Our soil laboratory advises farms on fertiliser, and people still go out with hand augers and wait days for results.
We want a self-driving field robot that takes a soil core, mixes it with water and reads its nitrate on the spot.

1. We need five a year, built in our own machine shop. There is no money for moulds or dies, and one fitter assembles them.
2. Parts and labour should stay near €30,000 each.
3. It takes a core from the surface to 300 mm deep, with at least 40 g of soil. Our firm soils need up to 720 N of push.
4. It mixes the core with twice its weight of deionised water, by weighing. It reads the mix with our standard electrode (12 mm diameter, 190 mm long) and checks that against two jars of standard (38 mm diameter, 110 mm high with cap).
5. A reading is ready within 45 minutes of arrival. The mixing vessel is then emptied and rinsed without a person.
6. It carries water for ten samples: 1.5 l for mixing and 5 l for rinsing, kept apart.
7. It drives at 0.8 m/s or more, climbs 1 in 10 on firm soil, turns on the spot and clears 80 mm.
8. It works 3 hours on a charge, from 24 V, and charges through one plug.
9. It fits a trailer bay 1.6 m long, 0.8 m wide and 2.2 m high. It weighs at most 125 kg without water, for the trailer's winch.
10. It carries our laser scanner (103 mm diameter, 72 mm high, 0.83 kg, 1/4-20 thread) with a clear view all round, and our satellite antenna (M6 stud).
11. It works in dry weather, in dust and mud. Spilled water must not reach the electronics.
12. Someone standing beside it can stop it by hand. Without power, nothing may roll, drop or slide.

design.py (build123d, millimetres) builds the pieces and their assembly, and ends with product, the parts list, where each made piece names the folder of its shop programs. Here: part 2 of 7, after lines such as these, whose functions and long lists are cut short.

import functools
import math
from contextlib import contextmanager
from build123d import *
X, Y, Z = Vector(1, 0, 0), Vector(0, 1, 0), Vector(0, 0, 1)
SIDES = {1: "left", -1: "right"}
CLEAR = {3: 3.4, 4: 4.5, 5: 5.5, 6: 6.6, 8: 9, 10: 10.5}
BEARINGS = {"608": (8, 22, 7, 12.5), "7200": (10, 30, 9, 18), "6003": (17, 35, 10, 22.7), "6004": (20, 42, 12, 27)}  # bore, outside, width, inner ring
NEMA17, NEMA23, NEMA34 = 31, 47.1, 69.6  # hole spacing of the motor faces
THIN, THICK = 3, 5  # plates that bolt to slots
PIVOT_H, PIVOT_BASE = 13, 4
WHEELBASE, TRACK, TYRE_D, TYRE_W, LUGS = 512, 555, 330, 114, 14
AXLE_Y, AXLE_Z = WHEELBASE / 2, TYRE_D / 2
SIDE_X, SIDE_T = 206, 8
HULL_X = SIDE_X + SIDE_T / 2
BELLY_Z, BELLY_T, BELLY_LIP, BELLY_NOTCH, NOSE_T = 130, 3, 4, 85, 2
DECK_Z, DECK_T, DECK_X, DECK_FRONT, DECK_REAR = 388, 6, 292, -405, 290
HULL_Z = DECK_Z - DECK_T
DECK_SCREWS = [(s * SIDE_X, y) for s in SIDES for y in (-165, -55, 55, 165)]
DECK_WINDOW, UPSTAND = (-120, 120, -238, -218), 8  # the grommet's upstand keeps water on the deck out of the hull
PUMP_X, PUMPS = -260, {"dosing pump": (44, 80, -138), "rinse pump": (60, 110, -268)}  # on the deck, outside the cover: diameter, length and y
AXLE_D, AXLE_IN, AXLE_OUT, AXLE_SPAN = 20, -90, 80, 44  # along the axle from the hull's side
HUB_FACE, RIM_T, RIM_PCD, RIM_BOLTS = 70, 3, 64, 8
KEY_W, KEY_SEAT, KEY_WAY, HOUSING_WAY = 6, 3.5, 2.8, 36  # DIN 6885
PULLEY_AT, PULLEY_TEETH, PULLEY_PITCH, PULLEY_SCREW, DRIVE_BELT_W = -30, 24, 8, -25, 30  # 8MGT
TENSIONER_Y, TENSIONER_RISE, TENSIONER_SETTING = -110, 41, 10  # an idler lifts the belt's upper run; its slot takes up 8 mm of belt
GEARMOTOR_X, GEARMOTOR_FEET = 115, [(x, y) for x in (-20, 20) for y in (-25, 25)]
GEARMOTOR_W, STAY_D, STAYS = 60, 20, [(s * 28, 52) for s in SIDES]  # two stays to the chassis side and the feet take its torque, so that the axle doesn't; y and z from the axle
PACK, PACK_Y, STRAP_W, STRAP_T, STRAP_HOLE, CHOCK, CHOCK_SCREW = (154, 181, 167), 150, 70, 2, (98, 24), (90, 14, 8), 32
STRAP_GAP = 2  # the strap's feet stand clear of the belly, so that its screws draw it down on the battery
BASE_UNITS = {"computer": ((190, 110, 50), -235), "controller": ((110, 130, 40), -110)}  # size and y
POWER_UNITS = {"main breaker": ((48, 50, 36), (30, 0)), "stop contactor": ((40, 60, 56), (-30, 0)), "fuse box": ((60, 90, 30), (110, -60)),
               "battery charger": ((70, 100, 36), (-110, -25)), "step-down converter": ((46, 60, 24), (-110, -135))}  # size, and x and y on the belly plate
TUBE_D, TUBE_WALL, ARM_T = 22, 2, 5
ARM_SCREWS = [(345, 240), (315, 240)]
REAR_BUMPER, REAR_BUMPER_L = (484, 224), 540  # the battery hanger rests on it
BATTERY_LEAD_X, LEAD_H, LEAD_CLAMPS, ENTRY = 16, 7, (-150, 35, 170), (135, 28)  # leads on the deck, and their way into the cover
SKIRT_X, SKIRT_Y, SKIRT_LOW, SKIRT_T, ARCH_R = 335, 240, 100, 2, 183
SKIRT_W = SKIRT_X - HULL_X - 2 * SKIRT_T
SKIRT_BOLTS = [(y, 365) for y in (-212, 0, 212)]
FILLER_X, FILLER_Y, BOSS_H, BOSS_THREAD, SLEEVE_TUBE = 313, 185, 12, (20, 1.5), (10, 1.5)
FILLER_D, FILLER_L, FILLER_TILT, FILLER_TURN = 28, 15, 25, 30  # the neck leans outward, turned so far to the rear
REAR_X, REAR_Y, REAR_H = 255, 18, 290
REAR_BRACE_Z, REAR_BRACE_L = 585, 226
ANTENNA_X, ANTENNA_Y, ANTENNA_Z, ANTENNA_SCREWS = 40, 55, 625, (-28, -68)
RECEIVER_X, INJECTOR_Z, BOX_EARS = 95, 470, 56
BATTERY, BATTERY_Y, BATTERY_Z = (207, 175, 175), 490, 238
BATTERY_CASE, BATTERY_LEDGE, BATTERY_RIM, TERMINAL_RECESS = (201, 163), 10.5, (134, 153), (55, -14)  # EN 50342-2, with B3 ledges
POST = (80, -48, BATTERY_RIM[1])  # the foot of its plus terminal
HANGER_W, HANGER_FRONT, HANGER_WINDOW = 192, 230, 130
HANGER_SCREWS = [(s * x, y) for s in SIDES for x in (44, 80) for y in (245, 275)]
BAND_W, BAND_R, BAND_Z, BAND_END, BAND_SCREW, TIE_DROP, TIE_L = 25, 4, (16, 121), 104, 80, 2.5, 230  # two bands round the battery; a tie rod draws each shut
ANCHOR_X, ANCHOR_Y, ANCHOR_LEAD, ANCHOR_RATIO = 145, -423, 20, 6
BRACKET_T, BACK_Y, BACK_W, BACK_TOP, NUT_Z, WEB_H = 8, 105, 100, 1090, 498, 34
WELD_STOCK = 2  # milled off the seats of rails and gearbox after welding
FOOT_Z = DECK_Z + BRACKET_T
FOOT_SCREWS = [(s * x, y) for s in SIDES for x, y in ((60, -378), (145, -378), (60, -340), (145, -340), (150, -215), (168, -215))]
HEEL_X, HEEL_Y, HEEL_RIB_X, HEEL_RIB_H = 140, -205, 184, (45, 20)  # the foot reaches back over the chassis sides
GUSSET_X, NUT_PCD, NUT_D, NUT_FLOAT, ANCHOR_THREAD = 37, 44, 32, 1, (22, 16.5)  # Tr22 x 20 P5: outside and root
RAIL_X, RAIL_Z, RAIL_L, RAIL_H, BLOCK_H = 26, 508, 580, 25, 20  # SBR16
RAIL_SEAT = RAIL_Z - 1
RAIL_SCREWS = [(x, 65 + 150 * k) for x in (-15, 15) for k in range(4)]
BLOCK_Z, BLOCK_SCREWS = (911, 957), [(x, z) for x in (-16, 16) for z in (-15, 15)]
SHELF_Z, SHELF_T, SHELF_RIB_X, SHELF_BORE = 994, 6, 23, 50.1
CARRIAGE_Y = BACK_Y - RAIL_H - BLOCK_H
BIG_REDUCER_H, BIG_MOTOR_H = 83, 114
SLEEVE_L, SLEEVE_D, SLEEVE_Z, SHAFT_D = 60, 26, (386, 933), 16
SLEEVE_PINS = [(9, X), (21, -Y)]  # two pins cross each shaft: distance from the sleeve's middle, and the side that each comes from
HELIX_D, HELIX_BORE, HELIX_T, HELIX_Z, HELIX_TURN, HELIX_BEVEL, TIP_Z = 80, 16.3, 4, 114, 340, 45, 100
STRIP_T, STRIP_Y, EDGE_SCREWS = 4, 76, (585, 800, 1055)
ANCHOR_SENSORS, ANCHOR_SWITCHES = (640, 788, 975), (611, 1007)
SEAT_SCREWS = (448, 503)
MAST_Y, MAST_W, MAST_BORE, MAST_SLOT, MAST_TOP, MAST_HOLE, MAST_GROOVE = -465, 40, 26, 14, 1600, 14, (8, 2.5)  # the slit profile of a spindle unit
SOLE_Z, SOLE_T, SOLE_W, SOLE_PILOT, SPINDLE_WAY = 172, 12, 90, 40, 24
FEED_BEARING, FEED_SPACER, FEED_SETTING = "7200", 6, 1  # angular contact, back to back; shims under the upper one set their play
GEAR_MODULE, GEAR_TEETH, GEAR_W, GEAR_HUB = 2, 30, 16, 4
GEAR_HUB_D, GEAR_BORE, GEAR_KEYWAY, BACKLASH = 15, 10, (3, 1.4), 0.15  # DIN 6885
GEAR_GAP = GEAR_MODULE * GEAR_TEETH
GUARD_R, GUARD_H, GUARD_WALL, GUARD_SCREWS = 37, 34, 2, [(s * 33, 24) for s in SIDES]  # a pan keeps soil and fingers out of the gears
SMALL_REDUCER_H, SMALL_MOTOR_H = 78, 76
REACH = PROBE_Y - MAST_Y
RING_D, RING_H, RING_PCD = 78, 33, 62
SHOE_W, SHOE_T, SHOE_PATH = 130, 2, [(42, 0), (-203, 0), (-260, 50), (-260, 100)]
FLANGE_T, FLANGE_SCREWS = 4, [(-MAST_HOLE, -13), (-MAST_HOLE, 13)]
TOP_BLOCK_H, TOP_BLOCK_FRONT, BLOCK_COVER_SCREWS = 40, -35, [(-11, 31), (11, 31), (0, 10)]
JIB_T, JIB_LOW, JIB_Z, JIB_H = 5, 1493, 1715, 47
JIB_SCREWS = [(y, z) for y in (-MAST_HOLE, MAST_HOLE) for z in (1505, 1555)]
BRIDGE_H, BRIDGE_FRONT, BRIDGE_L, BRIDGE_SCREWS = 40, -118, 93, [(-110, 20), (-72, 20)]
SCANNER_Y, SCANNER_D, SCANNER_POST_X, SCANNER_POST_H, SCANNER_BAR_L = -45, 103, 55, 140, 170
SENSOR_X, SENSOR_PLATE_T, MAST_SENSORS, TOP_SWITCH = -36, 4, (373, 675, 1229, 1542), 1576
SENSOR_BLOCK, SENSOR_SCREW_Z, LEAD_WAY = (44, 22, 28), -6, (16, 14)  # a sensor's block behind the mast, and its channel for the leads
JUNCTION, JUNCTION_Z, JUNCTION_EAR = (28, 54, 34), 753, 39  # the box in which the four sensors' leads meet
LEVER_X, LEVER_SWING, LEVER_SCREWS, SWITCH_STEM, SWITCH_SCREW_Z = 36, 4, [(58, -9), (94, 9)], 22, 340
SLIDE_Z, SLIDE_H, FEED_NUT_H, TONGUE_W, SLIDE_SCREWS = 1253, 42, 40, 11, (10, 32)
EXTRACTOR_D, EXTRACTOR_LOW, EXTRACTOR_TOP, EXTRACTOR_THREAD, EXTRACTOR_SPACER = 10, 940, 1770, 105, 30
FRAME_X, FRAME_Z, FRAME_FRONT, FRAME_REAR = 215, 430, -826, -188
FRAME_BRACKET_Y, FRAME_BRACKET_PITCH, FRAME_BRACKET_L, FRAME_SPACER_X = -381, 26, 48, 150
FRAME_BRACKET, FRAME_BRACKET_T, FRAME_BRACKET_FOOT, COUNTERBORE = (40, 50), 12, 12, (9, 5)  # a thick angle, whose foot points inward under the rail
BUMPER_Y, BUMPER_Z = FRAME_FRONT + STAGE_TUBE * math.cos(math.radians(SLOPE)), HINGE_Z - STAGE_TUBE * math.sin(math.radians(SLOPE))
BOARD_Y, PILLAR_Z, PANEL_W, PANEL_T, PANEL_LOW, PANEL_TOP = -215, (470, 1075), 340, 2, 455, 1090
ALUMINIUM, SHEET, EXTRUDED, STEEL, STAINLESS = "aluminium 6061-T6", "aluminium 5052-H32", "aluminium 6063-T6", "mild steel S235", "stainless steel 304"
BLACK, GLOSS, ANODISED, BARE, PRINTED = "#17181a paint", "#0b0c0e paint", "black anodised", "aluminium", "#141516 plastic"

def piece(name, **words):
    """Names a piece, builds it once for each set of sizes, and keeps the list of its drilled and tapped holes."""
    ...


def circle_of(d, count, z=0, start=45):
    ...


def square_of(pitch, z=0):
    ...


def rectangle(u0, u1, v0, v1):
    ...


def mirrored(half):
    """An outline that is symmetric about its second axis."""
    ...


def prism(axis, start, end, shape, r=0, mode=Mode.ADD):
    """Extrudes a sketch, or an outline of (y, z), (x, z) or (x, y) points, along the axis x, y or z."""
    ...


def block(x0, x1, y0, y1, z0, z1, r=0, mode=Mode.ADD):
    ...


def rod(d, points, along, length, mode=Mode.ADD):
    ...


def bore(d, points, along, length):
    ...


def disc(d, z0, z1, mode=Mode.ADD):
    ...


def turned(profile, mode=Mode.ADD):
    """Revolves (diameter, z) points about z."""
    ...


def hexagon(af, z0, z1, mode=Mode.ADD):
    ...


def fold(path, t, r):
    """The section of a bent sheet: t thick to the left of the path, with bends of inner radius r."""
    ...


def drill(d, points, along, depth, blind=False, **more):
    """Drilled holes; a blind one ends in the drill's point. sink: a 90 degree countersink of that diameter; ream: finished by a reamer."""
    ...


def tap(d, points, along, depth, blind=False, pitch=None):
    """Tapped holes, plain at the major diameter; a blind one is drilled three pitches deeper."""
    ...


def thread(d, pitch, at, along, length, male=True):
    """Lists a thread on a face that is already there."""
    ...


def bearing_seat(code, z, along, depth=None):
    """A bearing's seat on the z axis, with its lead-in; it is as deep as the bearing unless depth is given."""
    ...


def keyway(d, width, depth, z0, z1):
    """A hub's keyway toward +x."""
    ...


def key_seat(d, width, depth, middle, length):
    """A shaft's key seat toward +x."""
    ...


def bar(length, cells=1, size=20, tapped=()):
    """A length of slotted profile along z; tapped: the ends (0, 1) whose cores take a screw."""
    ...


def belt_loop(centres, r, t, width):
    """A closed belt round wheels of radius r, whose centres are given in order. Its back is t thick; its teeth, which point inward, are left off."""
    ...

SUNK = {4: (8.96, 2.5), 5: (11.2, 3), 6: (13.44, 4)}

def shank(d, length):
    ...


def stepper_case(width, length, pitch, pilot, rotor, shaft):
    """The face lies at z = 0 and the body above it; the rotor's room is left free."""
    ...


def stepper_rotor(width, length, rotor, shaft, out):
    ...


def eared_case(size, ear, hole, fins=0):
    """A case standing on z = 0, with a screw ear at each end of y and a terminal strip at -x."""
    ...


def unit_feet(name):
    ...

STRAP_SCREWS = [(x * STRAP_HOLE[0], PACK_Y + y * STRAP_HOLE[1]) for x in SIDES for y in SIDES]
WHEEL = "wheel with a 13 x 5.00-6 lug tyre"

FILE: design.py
@piece("Tyre", bought=WHEEL, finish="black rubber", material="rubber NR", grams=2000)
def make_tyre():
    r, h = TYRE_D / 2, TYRE_W / 2
    both = lambda half: [(2 * p[0], *p[1:]) for p in half] + [(2 * p[0], -p[1], *p[2:]) for p in half[::-1]]
    with BuildPart() as lug:
        for z, angle, top, width in ((-5, 11, r, 9), (22, 0, r, 13), (h - 9, -6, r - 3, 17), (h - 1, -7, r - 10, 17)):
            with BuildSketch(Plane.XY.offset(z).rotated((0, 0, angle))):
                Polygon((r - 34, -width / 2 - 3), (top, -width / 2), (top, width / 2), (r - 34, width / 2 + 3), align=None)
        loft(ruled=True)
    with BuildPart() as p:
        turned(both([(76, 43), (87, 43), (104, h - 3, 30), (r - 14, h - 3, 18)]))
        with PolarLocations(0, LUGS):
            add(lug.part)
        with PolarLocations(0, LUGS, 180 / LUGS):
            add(mirror(lug.part, Plane.XY, mode=Mode.PRIVATE))
        turned(both([(70, 35), (88, 35), (106, h - 10, 22), (r - 22, h - 10, 11)]), Mode.SUBTRACT)
    return p.part


@piece("Rim", bought=WHEEL, finish=BLACK, material="steel DC01", grams=1000)
def make_rim():
    web = HULL_X + HUB_FACE - TRACK / 2
    with BuildPart() as p:
        turned([(40, web), (128, web), (128, -8), (146, -16, 4), (146, -46, 4), (172, -46), (172, -43), (152, -43), (152, 43), (172, 43), (172, 46), (146, 46, 4), (146, 26, 4), (128, 18, 4), (128, web + RIM_T, 4), (40, web + RIM_T)])
        bore(CLEAR[6], circle_of(RIM_PCD, RIM_BOLTS, web), Z, RIM_T)
    return p.part


PULLEY_R, PULLEY_H = PULLEY_TEETH * PULLEY_PITCH / math.tau - 0.7, DRIVE_BELT_W / 2 + 2


def toothed_wheel():
    """Teeth and flanges for the wheels' belt, whose middle lies at z = 0."""
    disc(2 * PULLEY_R, -PULLEY_H, PULLEY_H)
    bore(5, circle_of(2 * PULLEY_R - 2, PULLEY_TEETH, -PULLEY_H), Z, 2 * PULLEY_H)
    rod(66, [(0, 0, -PULLEY_H - 2), (0, 0, PULLEY_H)], Z, 2)


@piece("Drive pulley", bought="toothed pulley 24-8MGT-30, bore 20 with keyway", finish="steel", material=ALUMINIUM)
def make_drive_pulley():
    low, high = PULLEY_SCREW - 6, PULLEY_H + 2
    with BuildPart() as p:
        toothed_wheel()
        disc(40, low, -high)
        disc(AXLE_D, low, high, Mode.SUBTRACT)
        keyway(AXLE_D, KEY_W, KEY_WAY, low, high)
        tap(5, [(20, 0, PULLEY_SCREW)], -X, 7.2)
    return p.part


@piece("Belt tensioner", bought="toothed idler 24-8MGT-30 on two ball bearings and a stub tapped M8", finish="steel", material=ALUMINIUM, grams=340)
def make_belt_tensioner():
    face = -PULLEY_AT - SIDE_T
    with BuildPart() as p:
        toothed_wheel()
        disc(24, 0, face)
        tap(8, [(0, 0, face)], -Z, 18, blind=True)
    return p.part


@piece("Drive belt", bought="toothed belt 1224-8MGT-30", finish="black rubber", material="rubber CR")
def make_drive_belt():
    with BuildPart() as p:
        belt_loop([(-AXLE_Y, 0), (AXLE_Y, 0), (TENSIONER_Y, TENSIONER_RISE)], PULLEY_R, 2.4, DRIVE_BELT_W)
    return p.part


GEARMOTOR = "right-angle geared DC motor 24 V 200 W, 58 rpm, with quadrature encoder, hollow shaft and a spring-applied brake that holds 20 N m at the output"


@piece("Wheel gearmotor", bought=GEARMOTOR, finish="dark grey paint", material="aluminium A380", grams=3200)
def make_wheel_gearmotor():
    low, face = BELLY_Z - AXLE_Z, GEARMOTOR_W / 2
    with BuildPart() as p:
        prism("x", -face, face, rectangle(-45, 40, low, 62), r=8)
        rod(62, [(0, -45, 28)], -Y, 125)
        rod(56, [(0, -170, 28)], -Y, 28)  # brake
        rod(44, [(0, -198, 28)], -Y, 18)  # encoder
        bore(34.1, [(-face, 0, 0)], X, GEARMOTOR_W)
        bore(56, [(-10.1, 0, 0)], X, 20.2)
        tap(6, [(x, y, low) for x, y in GEARMOTOR_FEET], Z, 10, blind=True)
        for s in SIDES:
            tap(8, [(s * face, y, z) for y, z in STAYS], -X * s, 18, blind=True)
    return p.part


@piece("Wheel gearmotor shaft", bought=GEARMOTOR, finish="steel", material="steel C45", grams=450)
def make_wheel_gearmotor_shaft():
    with BuildPart() as p:
        disc(34, -31, 31)
        disc(55, -10, 10)
        disc(AXLE_D, -31, 31, Mode.SUBTRACT)
        keyway(AXLE_D, KEY_W, KEY_WAY, -31, 31)
    return p.part


@piece("Base battery", bought="sealed lead-acid battery 24 V 20 Ah", finish="dark grey plastic", material="ABS", grams=12000)
def make_base_battery():
    w, length, h = PACK
    with BuildPart() as p:
        block(-w / 2, w / 2, -length / 2, length / 2, 0, h, r=4)
        rod(14, [(s * 55, -75, h) for s in SIDES], Z, 8)
    return p.part


@piece("Battery strap", material=SHEET, finish=BARE)
def make_battery_strap():
    x, h, foot = PACK[0] / 2 + STRAP_T, PACK[2] - STRAP_GAP, STRAP_HOLE[0] + 10
    with BuildPart() as p:
        prism("y", -STRAP_W / 2, STRAP_W / 2, fold([(-foot, 0), (-x, 0), (-x, h), (x, h), (x, 0), (foot, 0)], STRAP_T, 2))
        bore(CLEAR[5], [(u, v - PACK_Y) for u, v in STRAP_SCREWS], Z, STRAP_T)
    return p.part


@piece("Battery chock", material=ALUMINIUM, finish=BARE)
def make_battery_chock():
    length, w, t = CHOCK
    with BuildPart() as p:
        block(-length / 2, length / 2, -w / 2, w / 2, 0, t, r=4)
        tap(5, [(s * CHOCK_SCREW, 0) for s in SIDES], Z, t)
    return p.part


def base_unit(name, fins):
    (w, length, h), y = BASE_UNITS[name]
    block(-w / 2, w / 2, -length / 2, length / 2, 0, h, r=4)
    for k in range(fins):
        block(8 * k - 4 * fins + 2, 8 * k - 4 * fins + 6, 15 - length / 2, length / 2 - 15, h - 8, h, mode=Mode.SUBTRACT)
    tap(4, [(fx, fy - y) for fx, fy in unit_feet(name)], Z, 8, blind=True)


@piece("Computer", bought="fanless computer 24 V 40 W with Ethernet, USB and serial ports", finish=ANODISED, material=ALUMINIUM, grams=1200)
def make_computer():
    with BuildPart() as p:
        base_unit("computer", 18)
    return p.part


@piece("Wheel controller", bought="two-channel DC motor controller 24 V 2 x 30 A with encoder inputs and brake outputs", finish=BARE, material=ALUMINIUM, grams=450)
def make_wheel_controller():
    with BuildPart() as p:
        base_unit("controller", 8)
    return p.part


def power_unit(name, fins=0):
    size = POWER_UNITS[name][0]
    eared_case(size, size[1] / 2 + 6, 4, fins)


@piece("Main breaker", bought="surface-mount circuit breaker 50 A, 48 V DC, self-resetting", finish=PRINTED, material="PBT-GF30 V0", grams=110)
def make_main_breaker():
    with BuildPart() as p:
        power_unit("main breaker")
    return p.part


@piece("Stop contactor", bought="single-pole DC contactor 80 A, 24 V coil with suppressor diode", finish="dark grey plastic", material="PBT-GF30 V0", grams=200)
def make_stop_contactor():
    with BuildPart() as p:
        power_unit("stop contactor")
    return p.part


@piece("Fuse box", bought="six-way blade fuse box 32 V 100 A with a minus bus and a cover", finish=PRINTED, material="PBT-GF30 V0", grams=170)
def make_fuse_box():
    with BuildPart() as p:
        power_unit("fuse box")
    return p.part


@piece("Battery charger", bought="DC-DC charger 24 V to 12 V, 5 A, for lead-acid batteries", finish=ANODISED, material=ALUMINIUM, grams=300)
def make_battery_charger():
    with BuildPart() as p:
        power_unit("battery charger", 6)
    return p.part


@piece("Step-down converter", bought="step-down converter 24 V to 12 V, 5 A", finish=BARE, material=ALUMINIUM, grams=100)
def make_step_down_converter():
    with BuildPart() as p:
        power_unit("step-down converter", 3)
    return p.part


def panel_switch():
    disc(29, 0, 5)
    disc(22, -30, 0)
    thread(22, 1, (0, 0, 0), -Z, 30)


@piece("Stop button", bought="mushroom stop button 22 mm, two normally closed contacts, 24 V 6 A", finish="#c0281e plastic", material="PA6", grams=50)
def make_stop_button():
    with BuildPart() as p:
        panel_switch()
        turned([(0, 5), (20, 5), (20, 16), (40, 18), (40, 27, 6), (0, 27)])
    return p.part


@piece("Key switch", bought="key switch 22 mm, 24 V 6 A", finish="chrome", material="zinc", grams=60)
def make_key_switch():
    with BuildPart() as p:
        panel_switch()
        disc(20, 5, 12)
        block(-1, 1, -5, 5, 6, 12, mode=Mode.SUBTRACT)
    return p.part


@piece("Main switch", bought="rotary battery switch for a 22 mm hole, 32 V 100 A", finish=PRINTED, material="PBT-GF30 V0", grams=80)
def make_main_switch():
    with BuildPart() as p:
        panel_switch()
        disc(24, 5, 9)
        block(-12, 12, -3, 3, 9, 18, r=2)
    return p.part


@piece("Charging socket", bought="charging socket 22 mm with a dust cap, 24 V 10 A", finish=PRINTED, material="PA6", grams=30)
def make_charging_socket():
    with BuildPart() as p:
        panel_switch()
        turned([(0, 5), (24, 5), (24, 11, 2), (0, 11)])
    return p.part


def bumper_arm(y, z):
    y0, z0 = ARM_SCREWS[1]
    prism("x", 0, ARM_T, [(y0 - 13, z0 - 20), (y + 20, z - 20, 18), (y + 20, z + 20, 18), (y0 - 13, z0 + 20)], r=5)
    bore(TUBE_D + 0.3, [(0, y, z)], X, ARM_T)
    bore(CLEAR[6], [(0, *hole) for hole in ARM_SCREWS], X, ARM_T)


@piece("Front bumper arm", material=STAINLESS, finish=BLACK)
def make_front_bumper_arm():
    with BuildPart() as p:
        bumper_arm(-BUMPER_Y, BUMPER_Z)
    return p.part


@piece("Rear bumper arm", material=ALUMINIUM, finish=BLACK)
def make_rear_bumper_arm():
    with BuildPart() as p:
        bumper_arm(*REAR_BUMPER)
    return p.part


@piece("Rear bumper", material=ALUMINIUM, finish=BLACK)
def make_rear_bumper():
    with BuildPart() as p:
        turned(rectangle(TUBE_D - 2 * TUBE_WALL, TUBE_D, -REAR_BUMPER_L / 2, REAR_BUMPER_L / 2))
    return p.part


@piece("Tube plug", bought="ribbed plug for tube 22 x 2", finish=PRINTED, material="LDPE")
def make_tube_plug():
    with BuildPart() as p:
        turned([(0, -12), (TUBE_D - 2 * TUBE_WALL - 1, -12), (TUBE_D - 2 * TUBE_WALL + 0.08, -11), (TUBE_D - 2 * TUBE_WALL + 0.08, 0), (TUBE_D, 0), (TUBE_D, 4, 2), (0, 4)])
    return p.part


REAR_BRACE_FOOT = REAR_Y + 15 + PIVOT_H + math.sqrt((REAR_BRACE_L + 2 * PIVOT_H) ** 2 - (REAR_BRACE_Z - DECK_Z - PIVOT_H) ** 2)
FRAME_BRACKET_SCREWS = [(FRAME_X + 10 - FRAME_BRACKET_FOOT, FRAME_BRACKET_Y + s * FRAME_BRACKET_PITCH / 2) for s in SIDES]


def pump_ears(name):
    _, length, y = PUMPS[name]
    return [(PUMP_X, y + s * (length / 2 + 6)) for s in SIDES]


@piece("Deck", material=ALUMINIUM, finish=BLACK)
def make_deck():
    with BuildPart() as p:
        prism("z", -DECK_T, 0, mirrored([(DECK_X - 32, DECK_FRONT, 10), (DECK_X, DECK_FRONT + 50, 10), (DECK_X, DECK_REAR, 40)]))
        block(*DECK_WINDOW, -DECK_T, 0, r=8, mode=Mode.SUBTRACT)
        bore(CLEAR[5], DECK_SCREWS + [(s * x, y) for s in SIDES for x, y in FRAME_BRACKET_SCREWS], -Z, DECK_T)
        bore(CLEAR[6], FOOT_SCREWS, -Z, DECK_T)
        drill(CLEAR[6], [(s * REAR_X, REAR_Y, -DECK_T) for s in SIDES], Z, DECK_T, sink=SUNK[6][0])
        tap(5, [(s * x, y) for s in SIDES for x, y in [(FRAME_SPACER_X, FRAME_REAR), (REAR_X, REAR_BRACE_FOOT)]] + [(0, y) for y in LEAD_CLAMPS], -Z, DECK_T)
        tap(6, HANGER_SCREWS, -Z, DECK_T)
        tap(4, [ear for name in PUMPS for ear in pump_ears(name)], -Z, DECK_T)
    return p.part


@piece("Deck grommet", bought="edge grommet strip with an upstand of 8, for a 6 mm plate, cut to length", finish="black rubber", material="rubber CR")
def make_deck_grommet():
    x0, x1, y0, y1 = DECK_WINDOW
    with BuildPart() as p:
        block(x0, x1, y0, y1, -DECK_T, 0, r=8)
        block(x0 - 2, x1 + 2, y0 - 2, y1 + 2, 0, UPSTAND, r=10)
        block(x0 + 1.5, x1 - 1.5, y0 + 1.5, y1 - 1.5, -DECK_T, UPSTAND, r=6.5, mode=Mode.SUBTRACT)
    return p.part


@piece("Lead clamp", bought="twin cable clamp for two 8 mm leads", finish=PRINTED, material="PP")
def make_lead_clamp():
    with BuildPart() as p:
        block(-BATTERY_LEAD_X - 9, BATTERY_LEAD_X + 9, -8, 8, 0, 2 * LEAD_H, r=3)
        bore(8, [(s * BATTERY_LEAD_X, -8, LEAD_H) for s in SIDES], Y, 16)
        disc(CLEAR[5], 0, 2 * LEAD_H, Mode.SUBTRACT)
    return p.part


def arch_y(r, z):
    """Where a wheel arch of radius r passes the height z."""
    return AXLE_Y - math.sqrt(r ** 2 - (z - AXLE_Z) ** 2)


@piece("Skirt plate", material=SHEET, finish=GLOSS)
def make_skirt_plate():
    with BuildPart() as p:
        prism("x", 0, SKIRT_T, mirrored([(SKIRT_Y, SKIRT_LOW, 0), (SKIRT_Y, HULL_Z, 2 * SKIRT_T)]))
        bore(2 * ARCH_R, [(0, s * AXLE_Y, AXLE_Z) for s in SIDES], X, SKIRT_T)
        drill(10.2, [(SKIRT_T, y, z) for y, z in SKIRT_BOLTS], -X, SKIRT_T, sink=13)  # weld chamfers
    return p.part


LINER_END = math.degrees(math.acos((AXLE_Y - SKIRT_Y + SKIRT_T + 0.1) / ARCH_R))
LINER_START = math.degrees(math.asin((SKIRT_LOW + SKIRT_T + 0.1 - AXLE_Z) / (ARCH_R + SKIRT_T)))


@piece("Arch liner", material=SHEET, finish=GLOSS)
def make_arch_liner():
    with BuildPart() as p:
        with BuildSketch(Plane.XZ.rotated((0, 0, LINER_START))):
            with Locations((ARCH_R + SKIRT_T / 2, 0)):
                Rectangle(SKIRT_T, SKIRT_W)
        revolve(axis=Axis.Z, revolution_arc=LINER_END - LINER_START)
    return p.part


@piece("Skirt floor", material=SHEET, finish=GLOSS)
def make_skirt_floor():
    y = round(arch_y(ARCH_R, SKIRT_LOW + SKIRT_T))
    with BuildPart() as p:
        block(-SKIRT_W / 2, SKIRT_W / 2, -y, y, 0, SKIRT_T)
    return p.part


SKIRT_MID = (SKIRT_X + HULL_X) / 2


@piece("Skirt lid", material=SHEET, finish=GLOSS)
def make_skirt_lid():
    drop = round(HULL_Z - AXLE_Z - ARCH_R)
    with BuildPart() as p:
        prism("x", -SKIRT_W / 2, SKIRT_W / 2, fold([(SKIRT_Y, -drop), (SKIRT_Y, 0), (-SKIRT_Y, 0), (-SKIRT_Y, -drop)], SKIRT_T, 2))
        bore(24.2, [(FILLER_X - SKIRT_MID, s * FILLER_Y) for s in SIDES], -Z, SKIRT_T)
    return p.part


@piece("Skirt sleeve", material=ALUMINIUM, finish=GLOSS)
def make_skirt_sleeve():
    with BuildPart() as p:
        turned(rectangle(SLEEVE_TUBE[0] - 2 * SLEEVE_TUBE[1], SLEEVE_TUBE[0], 0, SKIRT_X - HULL_X))
    return p.part


@piece("Skirt bolt", bought="ISO4017 M6x140", finish="stainless steel")
def make_skirt_bolt():
    with BuildPart() as p:
        hexagon(10, 0, 4)
        turned([*shank(6, 140), (6, 0), (0, 0)])
    return p.part


BOSS_TOP, BOSS_SPIGOT = [(28, BOSS_H), (29, BOSS_H - 0.5), (29, 0)], [(24, -SKIRT_T), (24, 0)]


@piece("Tank boss", material=ALUMINIUM, finish=GLOSS)
def make_tank_boss():
    with BuildPart() as p:
        turned([(0, -SKIRT_T), *BOSS_SPIGOT, *BOSS_TOP[::-1], (0, BOSS_H)])
        tap(BOSS_THREAD[0], [(0, 0, BOSS_H)], -Z, BOSS_H + SKIRT_T, pitch=BOSS_THREAD[1])
    return p.part


@piece("Filler neck", material=ALUMINIUM, finish=GLOSS)
def make_filler_neck():
    """Its mitred foot passes through the origin, and is lowest toward -x."""
    rise = math.tan(math.radians(FILLER_TILT))
    with BuildPart() as p:
        disc(FILLER_D, -FILLER_D / 2, FILLER_L)
        split(bisect_by=Plane.XY.rotated((0, -FILLER_TILT, 0)))
        tap(BOSS_THREAD[0], [(0, 0, FILLER_L)], -Z, round(FILLER_L + rise * BOSS_THREAD[0] / 2), pitch=BOSS_THREAD[1])
    return p.part


@piece("Filler cap", bought="vented filler cap M20 x 1.5 with gasket", finish=PRINTED, material="PA6")
def make_filler_cap():
    with BuildPart() as p:
        turned([(0, -9), (20, -9), (20, 0), (38, 0), (38, 20, 2), (30, 20), (30, 19), (0, 19)])
        bore(3, circle_of(39, 18), Z, 20)
        disc(14, -9, 10, Mode.SUBTRACT)
        thread(20, 1.5, (0, 0, 0), -Z, 9)
    return p.part


@piece("Tank outlet", bought="bulkhead push-in fitting M20 x 1.5 for 6 mm tube, with a dip tube", finish=PRINTED, material="acetal (POM)")
def make_tank_outlet():
    with BuildPart() as p:
        hexagon(24, 0, 5)
        disc(20, -9, 0)
        disc(13, 5, 14)
        disc(6.2, -9, 14, Mode.SUBTRACT)
        thread(20, 1.5, (0, 0, 0), -Z, 9)
    return p.part


@piece("Rear post", material=EXTRUDED, finish=ANODISED)
def make_rear_post():
    with BuildPart() as p:
        bar(REAR_H, size=30, tapped=(0, 1))
    return p.part


@piece("Rear top bar", material=EXTRUDED, finish=ANODISED)
def make_rear_top_bar():
    with BuildPart() as p:
        bar(2 * REAR_X - 30, size=30)
    return p.part


@piece("Rear brace", material=EXTRUDED, finish=BARE)
def make_rear_brace():
    with BuildPart() as p:
        bar(REAR_BRACE_L, tapped=(0, 1))
    return p.part


@piece("Antenna bracket", material=SHEET, finish="light grey paint")
def make_antenna_bracket():
    with BuildPart() as p:
        prism("y", -13, ANTENNA_Y + 33, fold([(ANTENNA_X + 8, 0), (0, 0), (0, -82)], THIN, 4))
        bore(CLEAR[5], [(0, 0, z) for z in ANTENNA_SCREWS], X, THIN)
        bore(16.3, [(ANTENNA_X - 15, ANTENNA_Y, 0)], -Z, THIN)
    return p.part


@piece("Antenna", bought="omnidirectional Wi-Fi antenna 2.4 GHz with N socket", finish="grey plastic", material="PVC", grams=220)
def make_antenna():
    with BuildPart() as p:
        turned([(0, -22), (16, -22), (16, 0), (32, 0), (32, 32), (22, 52), (20, 52), (20, 274), (23, 274), (23, 290, 2), (0, 290)])
        thread(16, 1.5, (0, 0, 0), -Z, 22)
    return p.part


@piece("Satellite antenna", bought="GNSS smart antenna 12 V 3 W on an M6 stud", finish="white plastic", material="ASA", grams=500)
def make_satellite_antenna():
    with BuildPart() as p:
        for z, width in ((0, 60), (35, 100), (70, 100)):
            with BuildSketch(Plane.XY.offset(z)):
                RectangleRounded(width, width, width / 4)
        loft(ruled=True)
        fillet(p.edges().group_by(Axis.Z)[-1], 12)
        disc(6, -12, 0)
        thread(6, 1, (0, 0, 0), -Z, 12)
    return p.part


@piece("Radio", bought="mobile data router 12 V 4 W", finish=PRINTED, material="ABS", grams=250)
def make_radio():
    with BuildPart() as p:
        eared_case((70, 95, 24), BOX_EARS, 5)
    return p.part


@piece("Access point", bought="Wi-Fi access point 12 V 6 W", finish="light grey plastic", material="ABS", grams=200)
def make_access_point():
    with BuildPart() as p:
        eared_case((40, 95, 30), BOX_EARS, 5)
    return p.part


HANGER_Y = BATTERY_Y - BATTERY[1] / 2 - 0.5  # the face that the battery stands against
BAND_SCREWS = [(s * BAND_SCREW, BATTERY_Z + z) for s in SIDES for z in BAND_Z]
TIE_Y = BATTERY_CASE[1] / 2 + 3
BAND_CORNER = (BATTERY_CASE[0] / 2 + THIN, HANGER_Y - BATTERY_Y - 2 * THIN)


@piece("Battery hanger", material=SHEET, finish=BLACK)
def make_battery_hanger():
    front, rear, low, half = HANGER_Y - THIN, BATTERY_Y + BATTERY[1] / 2, BATTERY_Z - THIN, HANGER_WINDOW / 2
    with BuildPart() as p:
        prism("x", -HANGER_W / 2, HANGER_W / 2, fold([(HANGER_FRONT, DECK_Z), (front, DECK_Z), (front, low), (rear, low)], THIN, 3))
        prism("y", front, HANGER_Y, rectangle(-half, half, BATTERY_Z + BAND_Z[0] + BAND_W / 2, BATTERY_Z + BAND_Z[1] - BAND_W / 2), r=12, mode=Mode.SUBTRACT)
        block(-half, half, BATTERY_Y + 15, rear - 20, low, BATTERY_Z, r=12, mode=Mode.SUBTRACT)  # drain
        bore(CLEAR[6], [(x, y, DECK_Z) for x, y in HANGER_SCREWS], Z, THIN)
        bore(CLEAR[5], [(x, front, z) for x, z in BAND_SCREWS], Y, THIN)
    return p.part


@piece("Battery band", material=SHEET, finish=BLACK)
def make_battery_band():
    """y from the battery's middle."""
    x, front = BAND_CORNER
    with BuildPart() as p:
        prism("z", -BAND_W / 2, BAND_W / 2, fold([(-x, BAND_END), (-x, front), (x, front), (x, BAND_END)], THIN, BAND_R))
        drill(CLEAR[5], [(s * BAND_SCREW, front, 0) for s in SIDES], Y, THIN)
        for s in SIDES:
            drill(CLEAR[6], [(s * x, TIE_Y, -TIE_DROP)], X * -s, THIN)
    return p.part


@piece("Rear battery", bought="lead-acid battery 12 V 44 Ah, size LB1", finish=PRINTED, material="PP", grams=10500)
def make_rear_battery():
    (w, length, h), (x, y), (low, high) = BATTERY, (v / 2 for v in BATTERY_CASE), BATTERY_RIM
    with BuildPart() as p:
        block(-x, x, -y, y, 0, h, r=5)
        fillet(p.edges().group_by(Axis.Z)[-1], 2)
        prism("x", 5 - x, x - 5, mirrored([(length / 2, 0, 3), (length / 2, BATTERY_LEDGE)]))
        block(-w / 2, w / 2, -length / 2, length / 2, low, high, r=5)
        for s in SIDES:
            block(s * TERMINAL_RECESS[0], s * w, -length, TERMINAL_RECESS[1], high, h, r=4, mode=Mode.SUBTRACT)
            prism("x", *sorted((s * (x - 1), s * x)), rectangle(-50, 55, 40, low - 28), r=4, mode=Mode.SUBTRACT)  # sunk panel
        block(-x + 8, x - 8, -4, y - 10, h - 6, h, r=10, mode=Mode.SUBTRACT)  # the handle lies folded in this recess, round the strip of cell plugs
        block(-x + 11, x - 11, -1, y - 13, h - 6, h - 1, r=7)
        block(-x + 23, x - 23, 11, y - 21, h - 6, h, r=3, mode=Mode.SUBTRACT)
        block(-x + 26, x - 26, 22, y - 24, h - 6, h, r=3)
        rod(17, [(s * POST[0], *POST[1:]) for s in SIDES], Z, 19)
    return p.part


@piece("Terminal clamp", bought="battery terminal clamp, minus", finish="tin", material="brass C360", grams=50)
def make_terminal_clamp():
    with BuildPart() as p:
        disc(27, 0, 14)
        block(-7, 7, -28, 22, 0, 14, r=2)
        disc(17, 0, 14, Mode.SUBTRACT)
        block(-1, 1, 0, 22, 0, 14, mode=Mode.SUBTRACT)
        rod(6, [(-12, 17, 7)], X, 24)
    return p.part


@piece("Terminal fuse", bought="battery terminal clamp with an 80 A fuse, in an insulating cover", finish=PRINTED, material="brass C360", grams=120)
def make_terminal_fuse():
    with BuildPart() as p:
        block(-17, 17, -17, 17, 0, 24, r=5)
        disc(17, 0, 19, Mode.SUBTRACT)
    return p.part

@piece("Tie rod", bought=f"ROD M6x{TIE_L}", finish="zinc steel")
def make_tie_rod():
    with BuildPart() as p:
        disc(6, -TIE_L, 0)
    return p.part


# ---------------------------------------------------------------- Anchors

WEB_Y, SEAT_Y, ROUGH_Y = ANCHOR_Y + BACK_Y, MAST_Y + MAST_W / 2, BACK_Y - WELD_STOCK


@piece("Anchor foot", material=ALUMINIUM, finish=BLACK)
def make_anchor_foot():
    front, rear, x = ANCHOR_Y + 25, WEB_Y + BRACKET_T + 8, ANCHOR_X + BACK_W / 2
    with BuildPart() as p:
        prism("z", 0, BRACKET_T, mirrored([(28, SEAT_Y), (28, front, 15), (x, front, 10), (x, HEEL_Y, 3), (HEEL_X, HEEL_Y, 3), (HEEL_X, rear, 10)]))
        tap(6, FOOT_SCREWS, Z, BRACKET_T)
    return p.part


@piece("Heel rib", material=ALUMINIUM, finish=BLACK)
def make_heel_rib():
    front, rear = WEB_Y + BRACKET_T, HEEL_Y - 6
    with BuildPart() as p:
        prism("x", -BRACKET_T / 2, BRACKET_T / 2, [(front, 0), (rear, 0), (rear, HEEL_RIB_H[1]), (front, HEEL_RIB_H[0])])
    return p.part


@piece("Anchor back plate", material=ALUMINIUM, finish=BLACK)
def make_anchor_back_plate():
    with BuildPart() as p:
        prism("y", -WELD_STOCK, BRACKET_T, rectangle(-BACK_W / 2, BACK_W / 2, FOOT_Z, BACK_TOP))
        block(-BACK_W / 2, BACK_W / 2, -WELD_STOCK, 0, RAIL_SEAT, BACK_TOP, mode=Mode.SUBTRACT)  # the rails' seat
        drill(CLEAR[5] + 0.5, [(0, -WELD_STOCK, z) for z in PILLAR_Z], Y, BRACKET_T + WELD_STOCK)
        tap(5, [(s * RAIL_X + x, 0, RAIL_Z + z) for s in SIDES for x, z in RAIL_SCREWS], Y, BRACKET_T)
        for s in SIDES:
            tap(4, [(s * BACK_W / 2, BRACKET_T / 2, z) for z in EDGE_SCREWS], -X * s, 10, blind=True)
    return p.part


@piece("Anchor web", material=ALUMINIUM, finish=BLACK)
def make_anchor_web():
    x = ANCHOR_X - BACK_W / 2
    with BuildPart() as p:
        prism("y", 0, BRACKET_T, rectangle(-x, x, 0, WEB_H))
    return p.part


@piece("Pedestal gusset", material=ALUMINIUM, finish=BLACK)
def make_pedestal_gusset():
    with BuildPart() as p:
        prism("x", -BRACKET_T / 2, BRACKET_T / 2, [(34, FOOT_Z), (ROUGH_Y, FOOT_Z), (ROUGH_Y, NUT_Z - BRACKET_T), (14, NUT_Z - BRACKET_T)])
    return p.part


@piece("Nut plate", material=ALUMINIUM, finish=BLACK)
def make_nut_plate():
    with BuildPart() as p:
        prism("z", -BRACKET_T, 0, mirrored([(BACK_W / 2 - 2, -32, 6), (BACK_W / 2 - 2, ROUGH_Y)]))
        disc(NUT_D + 2 * NUT_FLOAT, -BRACKET_T, 0, Mode.SUBTRACT)
        tap(5, circle_of(NUT_PCD, 4, start=0), -Z, BRACKET_T)
    return p.part


@piece("Mast seat", material=ALUMINIUM, finish=BLACK)
def make_mast_seat():
    top = SEAT_SCREWS[-1] + 12
    with BuildPart() as p:
        prism("y", 0, BRACKET_T, mirrored([(25, FOOT_Z), (25, top, 5)]))
        bore(CLEAR[5] + 0.5, [(s * MAST_HOLE, 0, z) for s in SIDES for z in SEAT_SCREWS], Y, BRACKET_T)
    return p.part


@piece("Seat rib", material=ALUMINIUM, finish=BLACK)
def make_seat_rib():
    front = SEAT_Y + BRACKET_T
    with BuildPart() as p:
        prism("x", -BRACKET_T / 2, BRACKET_T / 2, [(front, 0), (WEB_Y, 0), (WEB_Y, WEB_H - 6), (front + 10, 92), (front, 92)])
    return p.part


@piece("Round rail", bought="supported round rail SBR16 x 580", finish="steel", material="hardened shaft steel", grams=1375)
def make_round_rail():
    """Its base lies on y = 0, its shaft toward -y."""
    with BuildPart() as p:
        prism("z", 0, RAIL_L, mirrored([(20, 0), (20, -5), (9, -5), (4, -12), (4, -20)]))
        rod(16, [(0, -RAIL_H, 0)], Z, RAIL_L)
        bore(CLEAR[5], [(x, 0, z) for x, z in RAIL_SCREWS], -Y, 5)
    return p.part


@piece("Rail block", bought="open ball bushing block SBR16UU", finish=BARE, material=ALUMINIUM, grams=150)
def make_rail_block():
    with BuildPart() as p:
        prism("z", -22.5, 22.5, mirrored([(22.5, -BLOCK_H), (22.5, 9), (18.5, 13)]))
        disc(16.06, -22.5, 22.5, Mode.SUBTRACT)
        prism("z", -22.5, 22.5, mirrored([(4.6, 0), (4.6, 7), (9.6, 13)]), mode=Mode.SUBTRACT)
        tap(5, [(x, -BLOCK_H, z) for x, z in BLOCK_SCREWS], Y, 12, blind=True)
    return p.part


CARRIAGE_SCREWS = [(s * RAIL_X + x, z + dz) for s in SIDES for z in BLOCK_Z for x, dz in BLOCK_SCREWS]


@piece("Anchor carriage plate", material=ALUMINIUM, finish=BLACK)
def make_anchor_carriage_plate():
    with BuildPart() as p:
        prism("y", -SHELF_T, 0, mirrored([(49, BLOCK_Z[0] - 24, 4), (49, SHELF_Z - SHELF_T)]))
        bore(6, [(x, 0, z) for x, z in CARRIAGE_SCREWS], -Y, SHELF_T)
    return p.part


SHELF_OUTLINE = mirrored([(49, -47, 4), (49, CARRIAGE_Y)])


@piece("Anchor shelf", material=ALUMINIUM, finish=BLACK)
def make_anchor_shelf():
    with BuildPart() as p:
        prism("z", -SHELF_T, 0, SHELF_OUTLINE)
        disc(SHELF_BORE, -SHELF_T, 0, Mode.SUBTRACT)
        bore(CLEAR[6], square_of(NEMA34), -Z, SHELF_T)
    return p.part


@piece("Shelf rib", material=ALUMINIUM, finish=BLACK)
def make_shelf_rib():
    with BuildPart() as p:
        prism("x", -2, 2, [(0, 0), (-32, 0), (-32, -4), (-4, -42), (0, -42)])
    return p.part


def gearbox_case(width, height, pitch, pilot, boss, shaft, screw):
    """A planetary gearbox standing on its output flange."""
    h = width / 2
    block(-h, h, -h, h, 0, 10, r=screw)
    disc(width - 6, 10, height - 22)
    block(-h, h, -h, h, height - 22, height, r=screw)
    disc(boss[0], -boss[1], 0)
    turned([(0, -boss[1]), (shaft + 0.1, -boss[1]), (shaft + 0.1, 19.9), (width - 19.6, 19.9), (width - 19.6, 50.1), (0.35 * width + 0.1, 50.1), (0.35 * width + 0.1, height - 2.5), (pilot + 0.1, height - 2.5), (pilot + 0.1, height), (0, height)], Mode.SUBTRACT)
    tap(screw, square_of(pitch), Z, 10)
    tap(screw, square_of(pitch, height), -Z, 13, blind=True)


def gearbox_carrier(width, shaft, out):
    disc(shaft, -out, 20)
    disc(width - 20, 20, 44.9)


def gearbox_sun(width, height, shaft):
    """The input hub, whose bore takes the motor's flatted shaft."""
    disc(width - 24, 45, 50)
    disc(0.35 * width, 50, height - 5)
    with BuildSketch() as seat:
        Circle(shaft / 2)
        with Locations((shaft - 0.5, 0)):
            Rectangle(shaft, shaft, mode=Mode.SUBTRACT)
    prism("z", 50, height, seat.sketch, mode=Mode.SUBTRACT)


def pin_holes(middle, end, d=SHAFT_D):
    """Where the pins of one end of a coupling sleeve enter a diameter d, and the side that each comes from."""
    return [(out * d / 2 + Z * (middle + end * distance), out) for distance, out in SLEEVE_PINS]


BIG_GEARBOX, BIG_STEPPER = "planetary gearbox 6:1 for NEMA 34, 60 N m, its shaft cross-drilled to order", "stepper motor NEMA 34, 6 A, 8.7 N m"


@piece("Anchor gearbox", bought=BIG_GEARBOX, finish=BLACK, material=ALUMINIUM, grams=1500)
def make_anchor_gearbox():
    with BuildPart() as p:
        gearbox_case(86, BIG_REDUCER_H, NEMA34, 73, (50, 29), SHAFT_D, 6)
    return p.part


@piece("Anchor gearbox output", bought=BIG_GEARBOX, finish="steel", material="alloy steel 42CrMo4", grams=600)
def make_anchor_gearbox_output():
    with BuildPart() as p:
        gearbox_carrier(86, SHAFT_D, SHELF_Z - SLEEVE_Z[1] - 0.5)
        for at, out in pin_holes(SLEEVE_Z[1] - SHELF_Z, 1):
            bore(6, [at], -out, SHAFT_D)
    return p.part


@piece("Anchor gearbox input", bought=BIG_GEARBOX, finish="steel", material="alloy steel 42CrMo4", grams=150)
def make_anchor_gearbox_input():
    with BuildPart() as p:
        gearbox_sun(86, BIG_REDUCER_H, 14)
    return p.part


@piece("Anchor stepper", bought=BIG_STEPPER, finish=BLACK, material=STEEL, grams=2700)
def make_anchor_stepper():
    with BuildPart() as p:
        stepper_case(86, BIG_MOTOR_H, NEMA34, 73, 48, 14)
    return p.part


@piece("Anchor stepper rotor", bought=BIG_STEPPER, finish="steel", material=STEEL, grams=1000)
def make_anchor_stepper_rotor():
    with BuildPart() as p:
        stepper_rotor(86, BIG_MOTOR_H, 48, 14, 32)
    return p.part


ANCHOR_SCREW = "lead screw Tr22 x 20 P5 with machined ends and a flanged bronze nut"


@piece("Anchor spindle", bought=ANCHOR_SCREW, finish="steel", material="steel C45")
def make_anchor_spindle():
    low, high = SLEEVE_Z[0] + SLEEVE_L / 2 + 1, SLEEVE_Z[1] - SLEEVE_L / 2
    turns, (d, root) = int((high - low) // ANCHOR_LEAD), ANCHOR_THREAD
    with BuildSketch() as section:
        Circle(d / 2 - 0.05)
        with PolarLocations(root / 2 + 5, 4):
            Circle(5, mode=Mode.SUBTRACT)
    turn = Solid.extrude_linear_with_rotation(section.face(), (0, 0, 0), (0, 0, ANCHOR_LEAD), 360)
    ends = turn.faces().filter_by(GeomType.PLANE).sort_by(Axis.Z)
    flanks = [Pos(0, 0, k * ANCHOR_LEAD) * face for k in range(turns) for face in turn.faces() - ends]
    threaded = Solid(Shell([ends[0], *flanks, Pos(0, 0, (turns - 1) * ANCHOR_LEAD) * ends[1]]))
    with BuildPart() as p:
        with Locations((0, 0, low)):
            add(threaded)
        disc(SHAFT_D, SLEEVE_Z[0] + 0.5, low)  # both ends lie under the thread's root, so the nut runs on over them
        disc(SHAFT_D, low + turns * ANCHOR_LEAD, SLEEVE_Z[1] - 0.5)
        for at, out in pin_holes(SLEEVE_Z[0], 1) + pin_holes(SLEEVE_Z[1], -1):
            bore(6, [at], -out, SHAFT_D)
    return p.part


@piece("Anchor nut", bought=ANCHOR_SCREW, finish="brass", material="phosphor bronze")
def make_anchor_nut():
    hole = ANCHOR_THREAD[0] + 0.1
    with BuildPart() as p:
        turned([(hole, -30), (NUT_D - 1, -30), (NUT_D, -29.5), (NUT_D, 0), (56, 0), (56, 9.5), (55, 10), (hole, 10)])
        bore(5 + 2 * NUT_FLOAT, circle_of(NUT_PCD, 4, start=0), Z, 10)
    return p.part


SLEEVE_OUTSIDE = [(SLEEVE_D - 2, SLEEVE_L / 2), (SLEEVE_D, SLEEVE_L / 2 - 1)]
SLEEVE_INSIDE = [(SHAFT_D + 1, SLEEVE_L / 2), (SHAFT_D + 0.02, SLEEVE_L / 2 - 0.5)]
ROD_TOP = SLEEVE_Z[0] - 0.5
ROD_POINT, ROD_END = [(2, TIP_Z), (SHAFT_D, TIP_Z + 12)], [(SHAFT_D - 2, ROD_TOP), (SHAFT_D, ROD_TOP - 1)]


@piece("Coupling sleeve", material="steel C45", finish="zinc steel")
def make_coupling_sleeve():
    half = SLEEVE_INSIDE[::-1] + SLEEVE_OUTSIDE
    with BuildPart() as p:
        turned(half + [(d, -z) for d, z in half[::-1]])
        for at, out in pin_holes(0, 1, SLEEVE_D) + pin_holes(0, -1, SLEEVE_D):
            drill(5.98, [at], -out, SLEEVE_D, ream=True)
    return p.part


@piece("Anchor rod", material="steel C45", finish="zinc steel")
def make_anchor_rod():
    with BuildPart() as p:
        turned([(0, TIP_Z), *ROD_POINT, *ROD_END[::-1], (0, ROD_TOP)])
        for at, out in pin_holes(SLEEVE_Z[0], -1):
            drill(6, [at], -out, SHAFT_D, ream=True)
    return p.part


HELIX_EDGE = HELIX_BORE / 2 - 2, HELIX_D / 2 + 2


def helical(r0, r1, z0, z1, turn=HELIX_TURN):
    """A flight of the anchor's lead between two radii."""
    with BuildSketch(Plane.XZ) as section:
        Polygon(*rectangle(r0, r1, z0, z1), align=None)
    return Solid.sweep(section.sketch.face(), Helix(ANCHOR_LEAD, ANCHOR_LEAD * turn / 360, r1), is_frenet=True)


@piece("Anchor helix", material="structural steel S355", finish="zinc steel")
def make_anchor_helix():
    flight = helical(HELIX_BORE / 2, HELIX_D / 2, 0, HELIX_T)
    with BuildPart() as p:
        add(flight)
        prism("x", *HELIX_EDGE, [(0, 0), (8 / math.tan(math.radians(HELIX_BEVEL)), 8), (0, 8)], mode=Mode.SUBTRACT)  # the leading edge cuts
    return p.part


@piece("Sensor strip", material=ALUMINIUM, finish=BARE)
def make_sensor_strip():
    with BuildPart() as p:
        prism("x", -STRIP_T / 2, STRIP_T / 2, rectangle(STRIP_Y - 14, BACK_Y + BRACKET_T + 2, EDGE_SCREWS[0] - 12, EDGE_SCREWS[-1] + 80), r=3)
        bore(CLEAR[4], [(-STRIP_T / 2, BACK_Y + BRACKET_T / 2, z) for z in EDGE_SCREWS], X, STRIP_T)
        tap(12, [(-STRIP_T / 2, STRIP_Y, z) for z in ANCHOR_SENSORS + ANCHOR_SWITCHES], X, STRIP_T, pitch=1)
    return p.part


# ---------------------------------------------------------------- Mast and probe

MAST_H = MAST_W / 2
SOLE_LOW = SOLE_Z - SOLE_T
GEAR_LOW = SOLE_LOW - GEAR_HUB - GEAR_W
BLOCK_TOP = MAST_TOP + TOP_BLOCK_H
JUNCTION_PORTS = (18, 6, -6, -18)


@functools.cache
def mast_section():
    with BuildSketch() as section:
        RectangleRounded(MAST_W, MAST_W, 2)
        Circle(MAST_BORE / 2, mode=Mode.SUBTRACT)
        with Locations((0, -MAST_H)):
            Rectangle(MAST_SLOT, MAST_W, mode=Mode.SUBTRACT)
        with PolarLocations(MAST_H, 3, angular_range=270):
            RectangleRounded(2 * MAST_GROOVE[1], MAST_GROOVE[0], 1, mode=Mode.SUBTRACT)
    return section.sketch


@piece("Mast", material=EXTRUDED, finish=ANODISED)
def make_mast():
    with BuildPart() as p:
        prism("z", SOLE_Z, MAST_TOP, mast_section())
        tap(5, square_of(2 * MAST_HOLE, SOLE_Z), Z, 15, blind=True)
        tap(5, square_of(2 * MAST_HOLE, MAST_TOP), -Z, 12, blind=True)
        tap(5, [(s * MAST_HOLE, MAST_H, z) for s in SIDES for z in (*SEAT_SCREWS, *[z + SENSOR_SCREW_Z for z in MAST_SENSORS], TOP_SWITCH)], -Y, 10, blind=True)
        tap(5, [(MAST_HOLE, MAST_H, JUNCTION_Z + s * JUNCTION_EAR) for s in SIDES], -Y, 10, blind=True)
        tap(5, [(-MAST_H, s * MAST_HOLE, SWITCH_SCREW_Z) for s in SIDES], X, 8, blind=True)
        for s in SIDES:
            tap(5, [(s * MAST_H, y, z) for y, z in JIB_SCREWS] + [(s * MAST_H, y, BUMPER_Z + z) for y, z in FLANGE_SCREWS], -X * s, 8, blind=True)
    return p.part


SOLE_OUTLINE = mirrored([(22, REACH - 46, 5), (SOLE_W / 2, REACH - 23, 5), (SOLE_W / 2, GEAR_GAP + GUARD_R, 5)])
SOLE_HOLES = square_of(2 * MAST_HOLE) + [(x, GEAR_GAP + y, 0) for x, y, _ in square_of(NEMA23)] + [(x, REACH + y, 0) for x, y, _ in circle_of(RING_PCD, 4)]


@piece("Sole plate", material=ALUMINIUM, finish=ANODISED)
def make_sole_plate():
    """Its underside lies at z = 0."""
    with BuildPart() as p:
        prism("z", 0, SOLE_T, SOLE_OUTLINE)
        bearing_seat(FEED_BEARING, 0, Z)
        disc(SPINDLE_WAY, 0, SOLE_T, Mode.SUBTRACT)
        bore(SOLE_PILOT + 0.05, [(0, GEAR_GAP, 0), (0, REACH, 0)], Z, SOLE_T)
        bore(CLEAR[5], SOLE_HOLES, Z, SOLE_T)
        tap(4, GUARD_SCREWS, Z, SOLE_T)
    return p.part


@piece("Gear guard", material="PETG", finish=PRINTED)
def make_gear_guard():
    """Its rim lies at z = 0."""
    inside = GUARD_R - GUARD_WALL
    with BuildPart() as p:
        block(-GUARD_R, GUARD_R, -GUARD_R, GEAR_GAP + GUARD_R, -GUARD_H, 0, r=14)
        block(-inside, inside, -inside, GEAR_GAP + inside, GUARD_WALL - GUARD_H, 0, r=14 - GUARD_WALL, mode=Mode.SUBTRACT)
        rod(10, GUARD_SCREWS, -Z, GUARD_H)
        bore(CLEAR[4], GUARD_SCREWS, -Z, GUARD_H)
        bore(3, [(0, GEAR_GAP / 2, -GUARD_H)], Z, GUARD_WALL)  # drain
    return p.part


RING_OUTSIDE = [(SOLE_PILOT - 2, SOLE_T), (SOLE_PILOT, SOLE_T - 1), (SOLE_PILOT, 0), (RING_D, 0), (RING_D, 6 - RING_H), (RING_D - 8, -RING_H)]
RING_INSIDE = [(34, SOLE_T), (18, -10), (18, -RING_H)]


@piece("Guide ring", material=ALUMINIUM, finish=ANODISED)
def make_guide_ring():
    with BuildPart() as p:
        turned(RING_OUTSIDE + RING_INSIDE[::-1])
        tap(5, circle_of(RING_PCD, 4), -Z, 11, blind=True)
        tap(5, circle_of(RING_PCD, 4, -RING_H, 0), Z, 11, blind=True)
    return p.part


@piece("Ground plate", material=STAINLESS, finish="stainless steel")
def make_ground_plate():
    with BuildPart() as p:
        prism("x", -SHOE_W / 2, SHOE_W / 2, fold(SHOE_PATH, SHOE_T, 3))
        disc(30, -SHOE_T, 0, Mode.SUBTRACT)
        bore(CLEAR[5], circle_of(RING_PCD, 4, 0, 0), -Z, SHOE_T)
    return p.part


def gear_outline():
    """Involute teeth of 20 degrees, with a tooth on +x."""
    r = GEAR_GAP / 2
    base, tip, root = r * math.cos(math.radians(20)), r + GEAR_MODULE, r - 1.25 * GEAR_MODULE
    involute = lambda radius: math.tan(a := math.acos(min(base / radius, 1))) - a
    half = lambda radius: (math.pi * GEAR_MODULE - BACKLASH) / (4 * r) + involute(r) - involute(radius)
    at = lambda radius, a: (radius * math.cos(a), radius * math.sin(a))
    pitch = math.tau / GEAR_TEETH
    with BuildSketch() as teeth:
        with BuildLine():
            for a in (k * pitch for k in range(GEAR_TEETH)):
                for s in SIDES:
                    Line(at(root, a + s * half(base)), at(base, a + s * half(base)))
                    ThreePointArc([at(radius, a + s * half(radius)) for radius in (base, r, tip)])
                ThreePointArc([at(tip, a + s * half(tip)) for s in (-1, 0, 1)])
                ThreePointArc(at(root, a + half(base)), at(root, a + pitch / 2), at(root, a + pitch - half(base)))
        make_face()
    return teeth.sketch


@piece("Feed gear", material="steel C45", finish="blackened steel")
def make_feed_gear():
    with BuildPart() as p:
        prism("z", 0, GEAR_W, gear_outline())
        disc(GEAR_HUB_D, GEAR_W, GEAR_W + GEAR_HUB)
        disc(GEAR_BORE, 0, GEAR_W + GEAR_HUB, Mode.SUBTRACT)
        keyway(GEAR_BORE, *GEAR_KEYWAY, 0, GEAR_W + GEAR_HUB)
    return p.part


def gear_journal(top):
    """The end of a shaft that takes a feed gear; top: where the gear's hub lies."""
    low = top - GEAR_HUB - GEAR_W
    disc(10, low + 0.5, top)
    disc(8, low - 10, low + 0.5)
    key_seat(10, 3, 1.8, low + GEAR_W / 2 + 1, 14)
    thread(8, 1.25, (0, 0, low - 10), Z, 10.5)


FEED_SCREW = "lead screw Tr14 x 3 with machined ends and a bronze nut"


@piece("Feed spindle", bought=FEED_SCREW, finish="steel", material="steel C45")
def make_feed_spindle():
    width, top = BEARINGS[FEED_BEARING][2], BLOCK_TOP + FEED_SPACER + 13
    with BuildPart() as p:
        disc(14, SOLE_LOW + width, BLOCK_TOP - width - FEED_SETTING)
        disc(10, SOLE_LOW, top)
        gear_journal(SOLE_LOW)
        thread(10, 1, (0, 0, top), -Z, 16)
    return p.part


@piece("Feed nut", bought=FEED_SCREW, finish="bronze", material="phosphor bronze")
def make_feed_nut():
    with BuildPart() as p:
        turned(rectangle(14.1, 25, 0, FEED_NUT_H))
        block(-13, 13, -13, -11, 0, FEED_NUT_H, mode=Mode.SUBTRACT)
    return p.part


SMALL_GEARBOX, FEED_STEPPER = "planetary gearbox 6:1 for NEMA 23, 20 N m", "stepper motor NEMA 23, 3 A, 1.8 N m"


@piece("Feed gearbox", bought=SMALL_GEARBOX, finish=BLACK, material=ALUMINIUM, grams=650)
def make_feed_gearbox():
    with BuildPart() as p:
        gearbox_case(60, SMALL_REDUCER_H, NEMA23, 38.1, (SOLE_PILOT, 6), 14, 5)
    return p.part


@piece("Feed gearbox output", bought=SMALL_GEARBOX, finish="steel", material="alloy steel 42CrMo4", grams=250)
def make_feed_gearbox_output():
    with BuildPart() as p:
        gearbox_carrier(60, 14, SOLE_T)
        gear_journal(-SOLE_T)
    return p.part


@piece("Feed gearbox input", bought=SMALL_GEARBOX, finish="steel", material="alloy steel 42CrMo4", grams=70)
def make_feed_gearbox_input():
    with BuildPart() as p:
        gearbox_sun(60, SMALL_REDUCER_H, 8)
    return p.part


@piece("Feed stepper", bought=FEED_STEPPER, finish=BLACK, material=STEEL, grams=800)
def make_feed_stepper():
    with BuildPart() as p:
        stepper_case(57, SMALL_MOTOR_H, NEMA23, 38.1, 30, 8)
    return p.part


@piece("Feed stepper rotor", bought=FEED_STEPPER, finish="steel", material=STEEL, grams=250)
def make_feed_stepper_rotor():
    with BuildPart() as p:
        stepper_rotor(57, SMALL_MOTOR_H, 30, 8, 21)
    return p.part


@piece("Top block", material=ALUMINIUM, finish="#5b5d60 paint")
def make_top_block():
    with BuildPart() as p:
        block(-MAST_H, MAST_H, TOP_BLOCK_FRONT, MAST_H, 0, TOP_BLOCK_H)
        bearing_seat(FEED_BEARING, TOP_BLOCK_H, -Z)
        disc(SPINDLE_WAY, 0, TOP_BLOCK_H, Mode.SUBTRACT)
        drill(CLEAR[5], square_of(2 * MAST_HOLE), Z, TOP_BLOCK_H)
        tap(4, [(x, TOP_BLOCK_FRONT, z) for x, z in BLOCK_COVER_SCREWS], Y, 9, blind=True)
    return p.part


@piece("Block cover", material=SHEET, finish="#5b5d60 paint")
def make_block_cover():
    with BuildPart() as p:
        prism("y", -THIN, 0, rectangle(-MAST_H, MAST_H, 0, TOP_BLOCK_H), r=3)
        bore(CLEAR[4], [(x, 0, z) for x, z in BLOCK_COVER_SCREWS], -Y, THIN)
    return p.part


@piece("Jib plate", material=ALUMINIUM, finish=BLACK)
def make_jib_plate():
    front, top, rear = BRIDGE_FRONT - 7, JIB_Z + JIB_H, 50
    back = [(MAST_H, JIB_LOW, 2), (MAST_H, MAST_TOP - 4, 8), (rear, MAST_TOP + 12, 4), (rear, top - 10), (rear - 10, top)]
    nose = [(front + 6, top), (front, top - 6), (front, JIB_Z + 6), (front + 6, JIB_Z)]
    throat = [(-2, JIB_Z, 10), (-2, BLOCK_TOP, 20), (-MAST_H - 1, MAST_TOP, 20), (-MAST_H - 1, JIB_LOW, 2)]  # nowhere narrower than the mast, for the feed's stall force
    with BuildPart() as p:
        prism("x", -JIB_T / 2, JIB_T / 2, back + nose + throat)
        bore(CLEAR[5], [(-JIB_T / 2, y, z) for y, z in JIB_SCREWS] + [(-JIB_T / 2, y, JIB_Z + z) for y, z in BRIDGE_SCREWS], X, JIB_T)
    return p.part


@piece("Bridge", material=ALUMINIUM, finish=ANODISED)
def make_bridge():
    with BuildPart() as p:
        block(-MAST_H, MAST_H, BRIDGE_FRONT, BRIDGE_FRONT + BRIDGE_L, 0, BRIDGE_H)
        drill(CLEAR[10], [(0, REACH, 0)], Z, BRIDGE_H)
        tap(5, [(0, SCANNER_Y + s * 10, 0) for s in SIDES], Z, 12, blind=True)
        for s in SIDES:
            tap(5, [(s * MAST_H, y, z) for y, z in BRIDGE_SCREWS], -X * s, 10, blind=True)
    return p.part


@piece("Extractor", material=STAINLESS, finish="stainless steel")
def make_extractor():
    with BuildPart() as p:
        disc(EXTRACTOR_D, EXTRACTOR_LOW, EXTRACTOR_TOP)
        tap(6, [(0, 0, EXTRACTOR_LOW)], Z, 12, blind=True)
        thread(10, 1.5, (0, 0, EXTRACTOR_TOP), -Z, EXTRACTOR_THREAD)
    return p.part
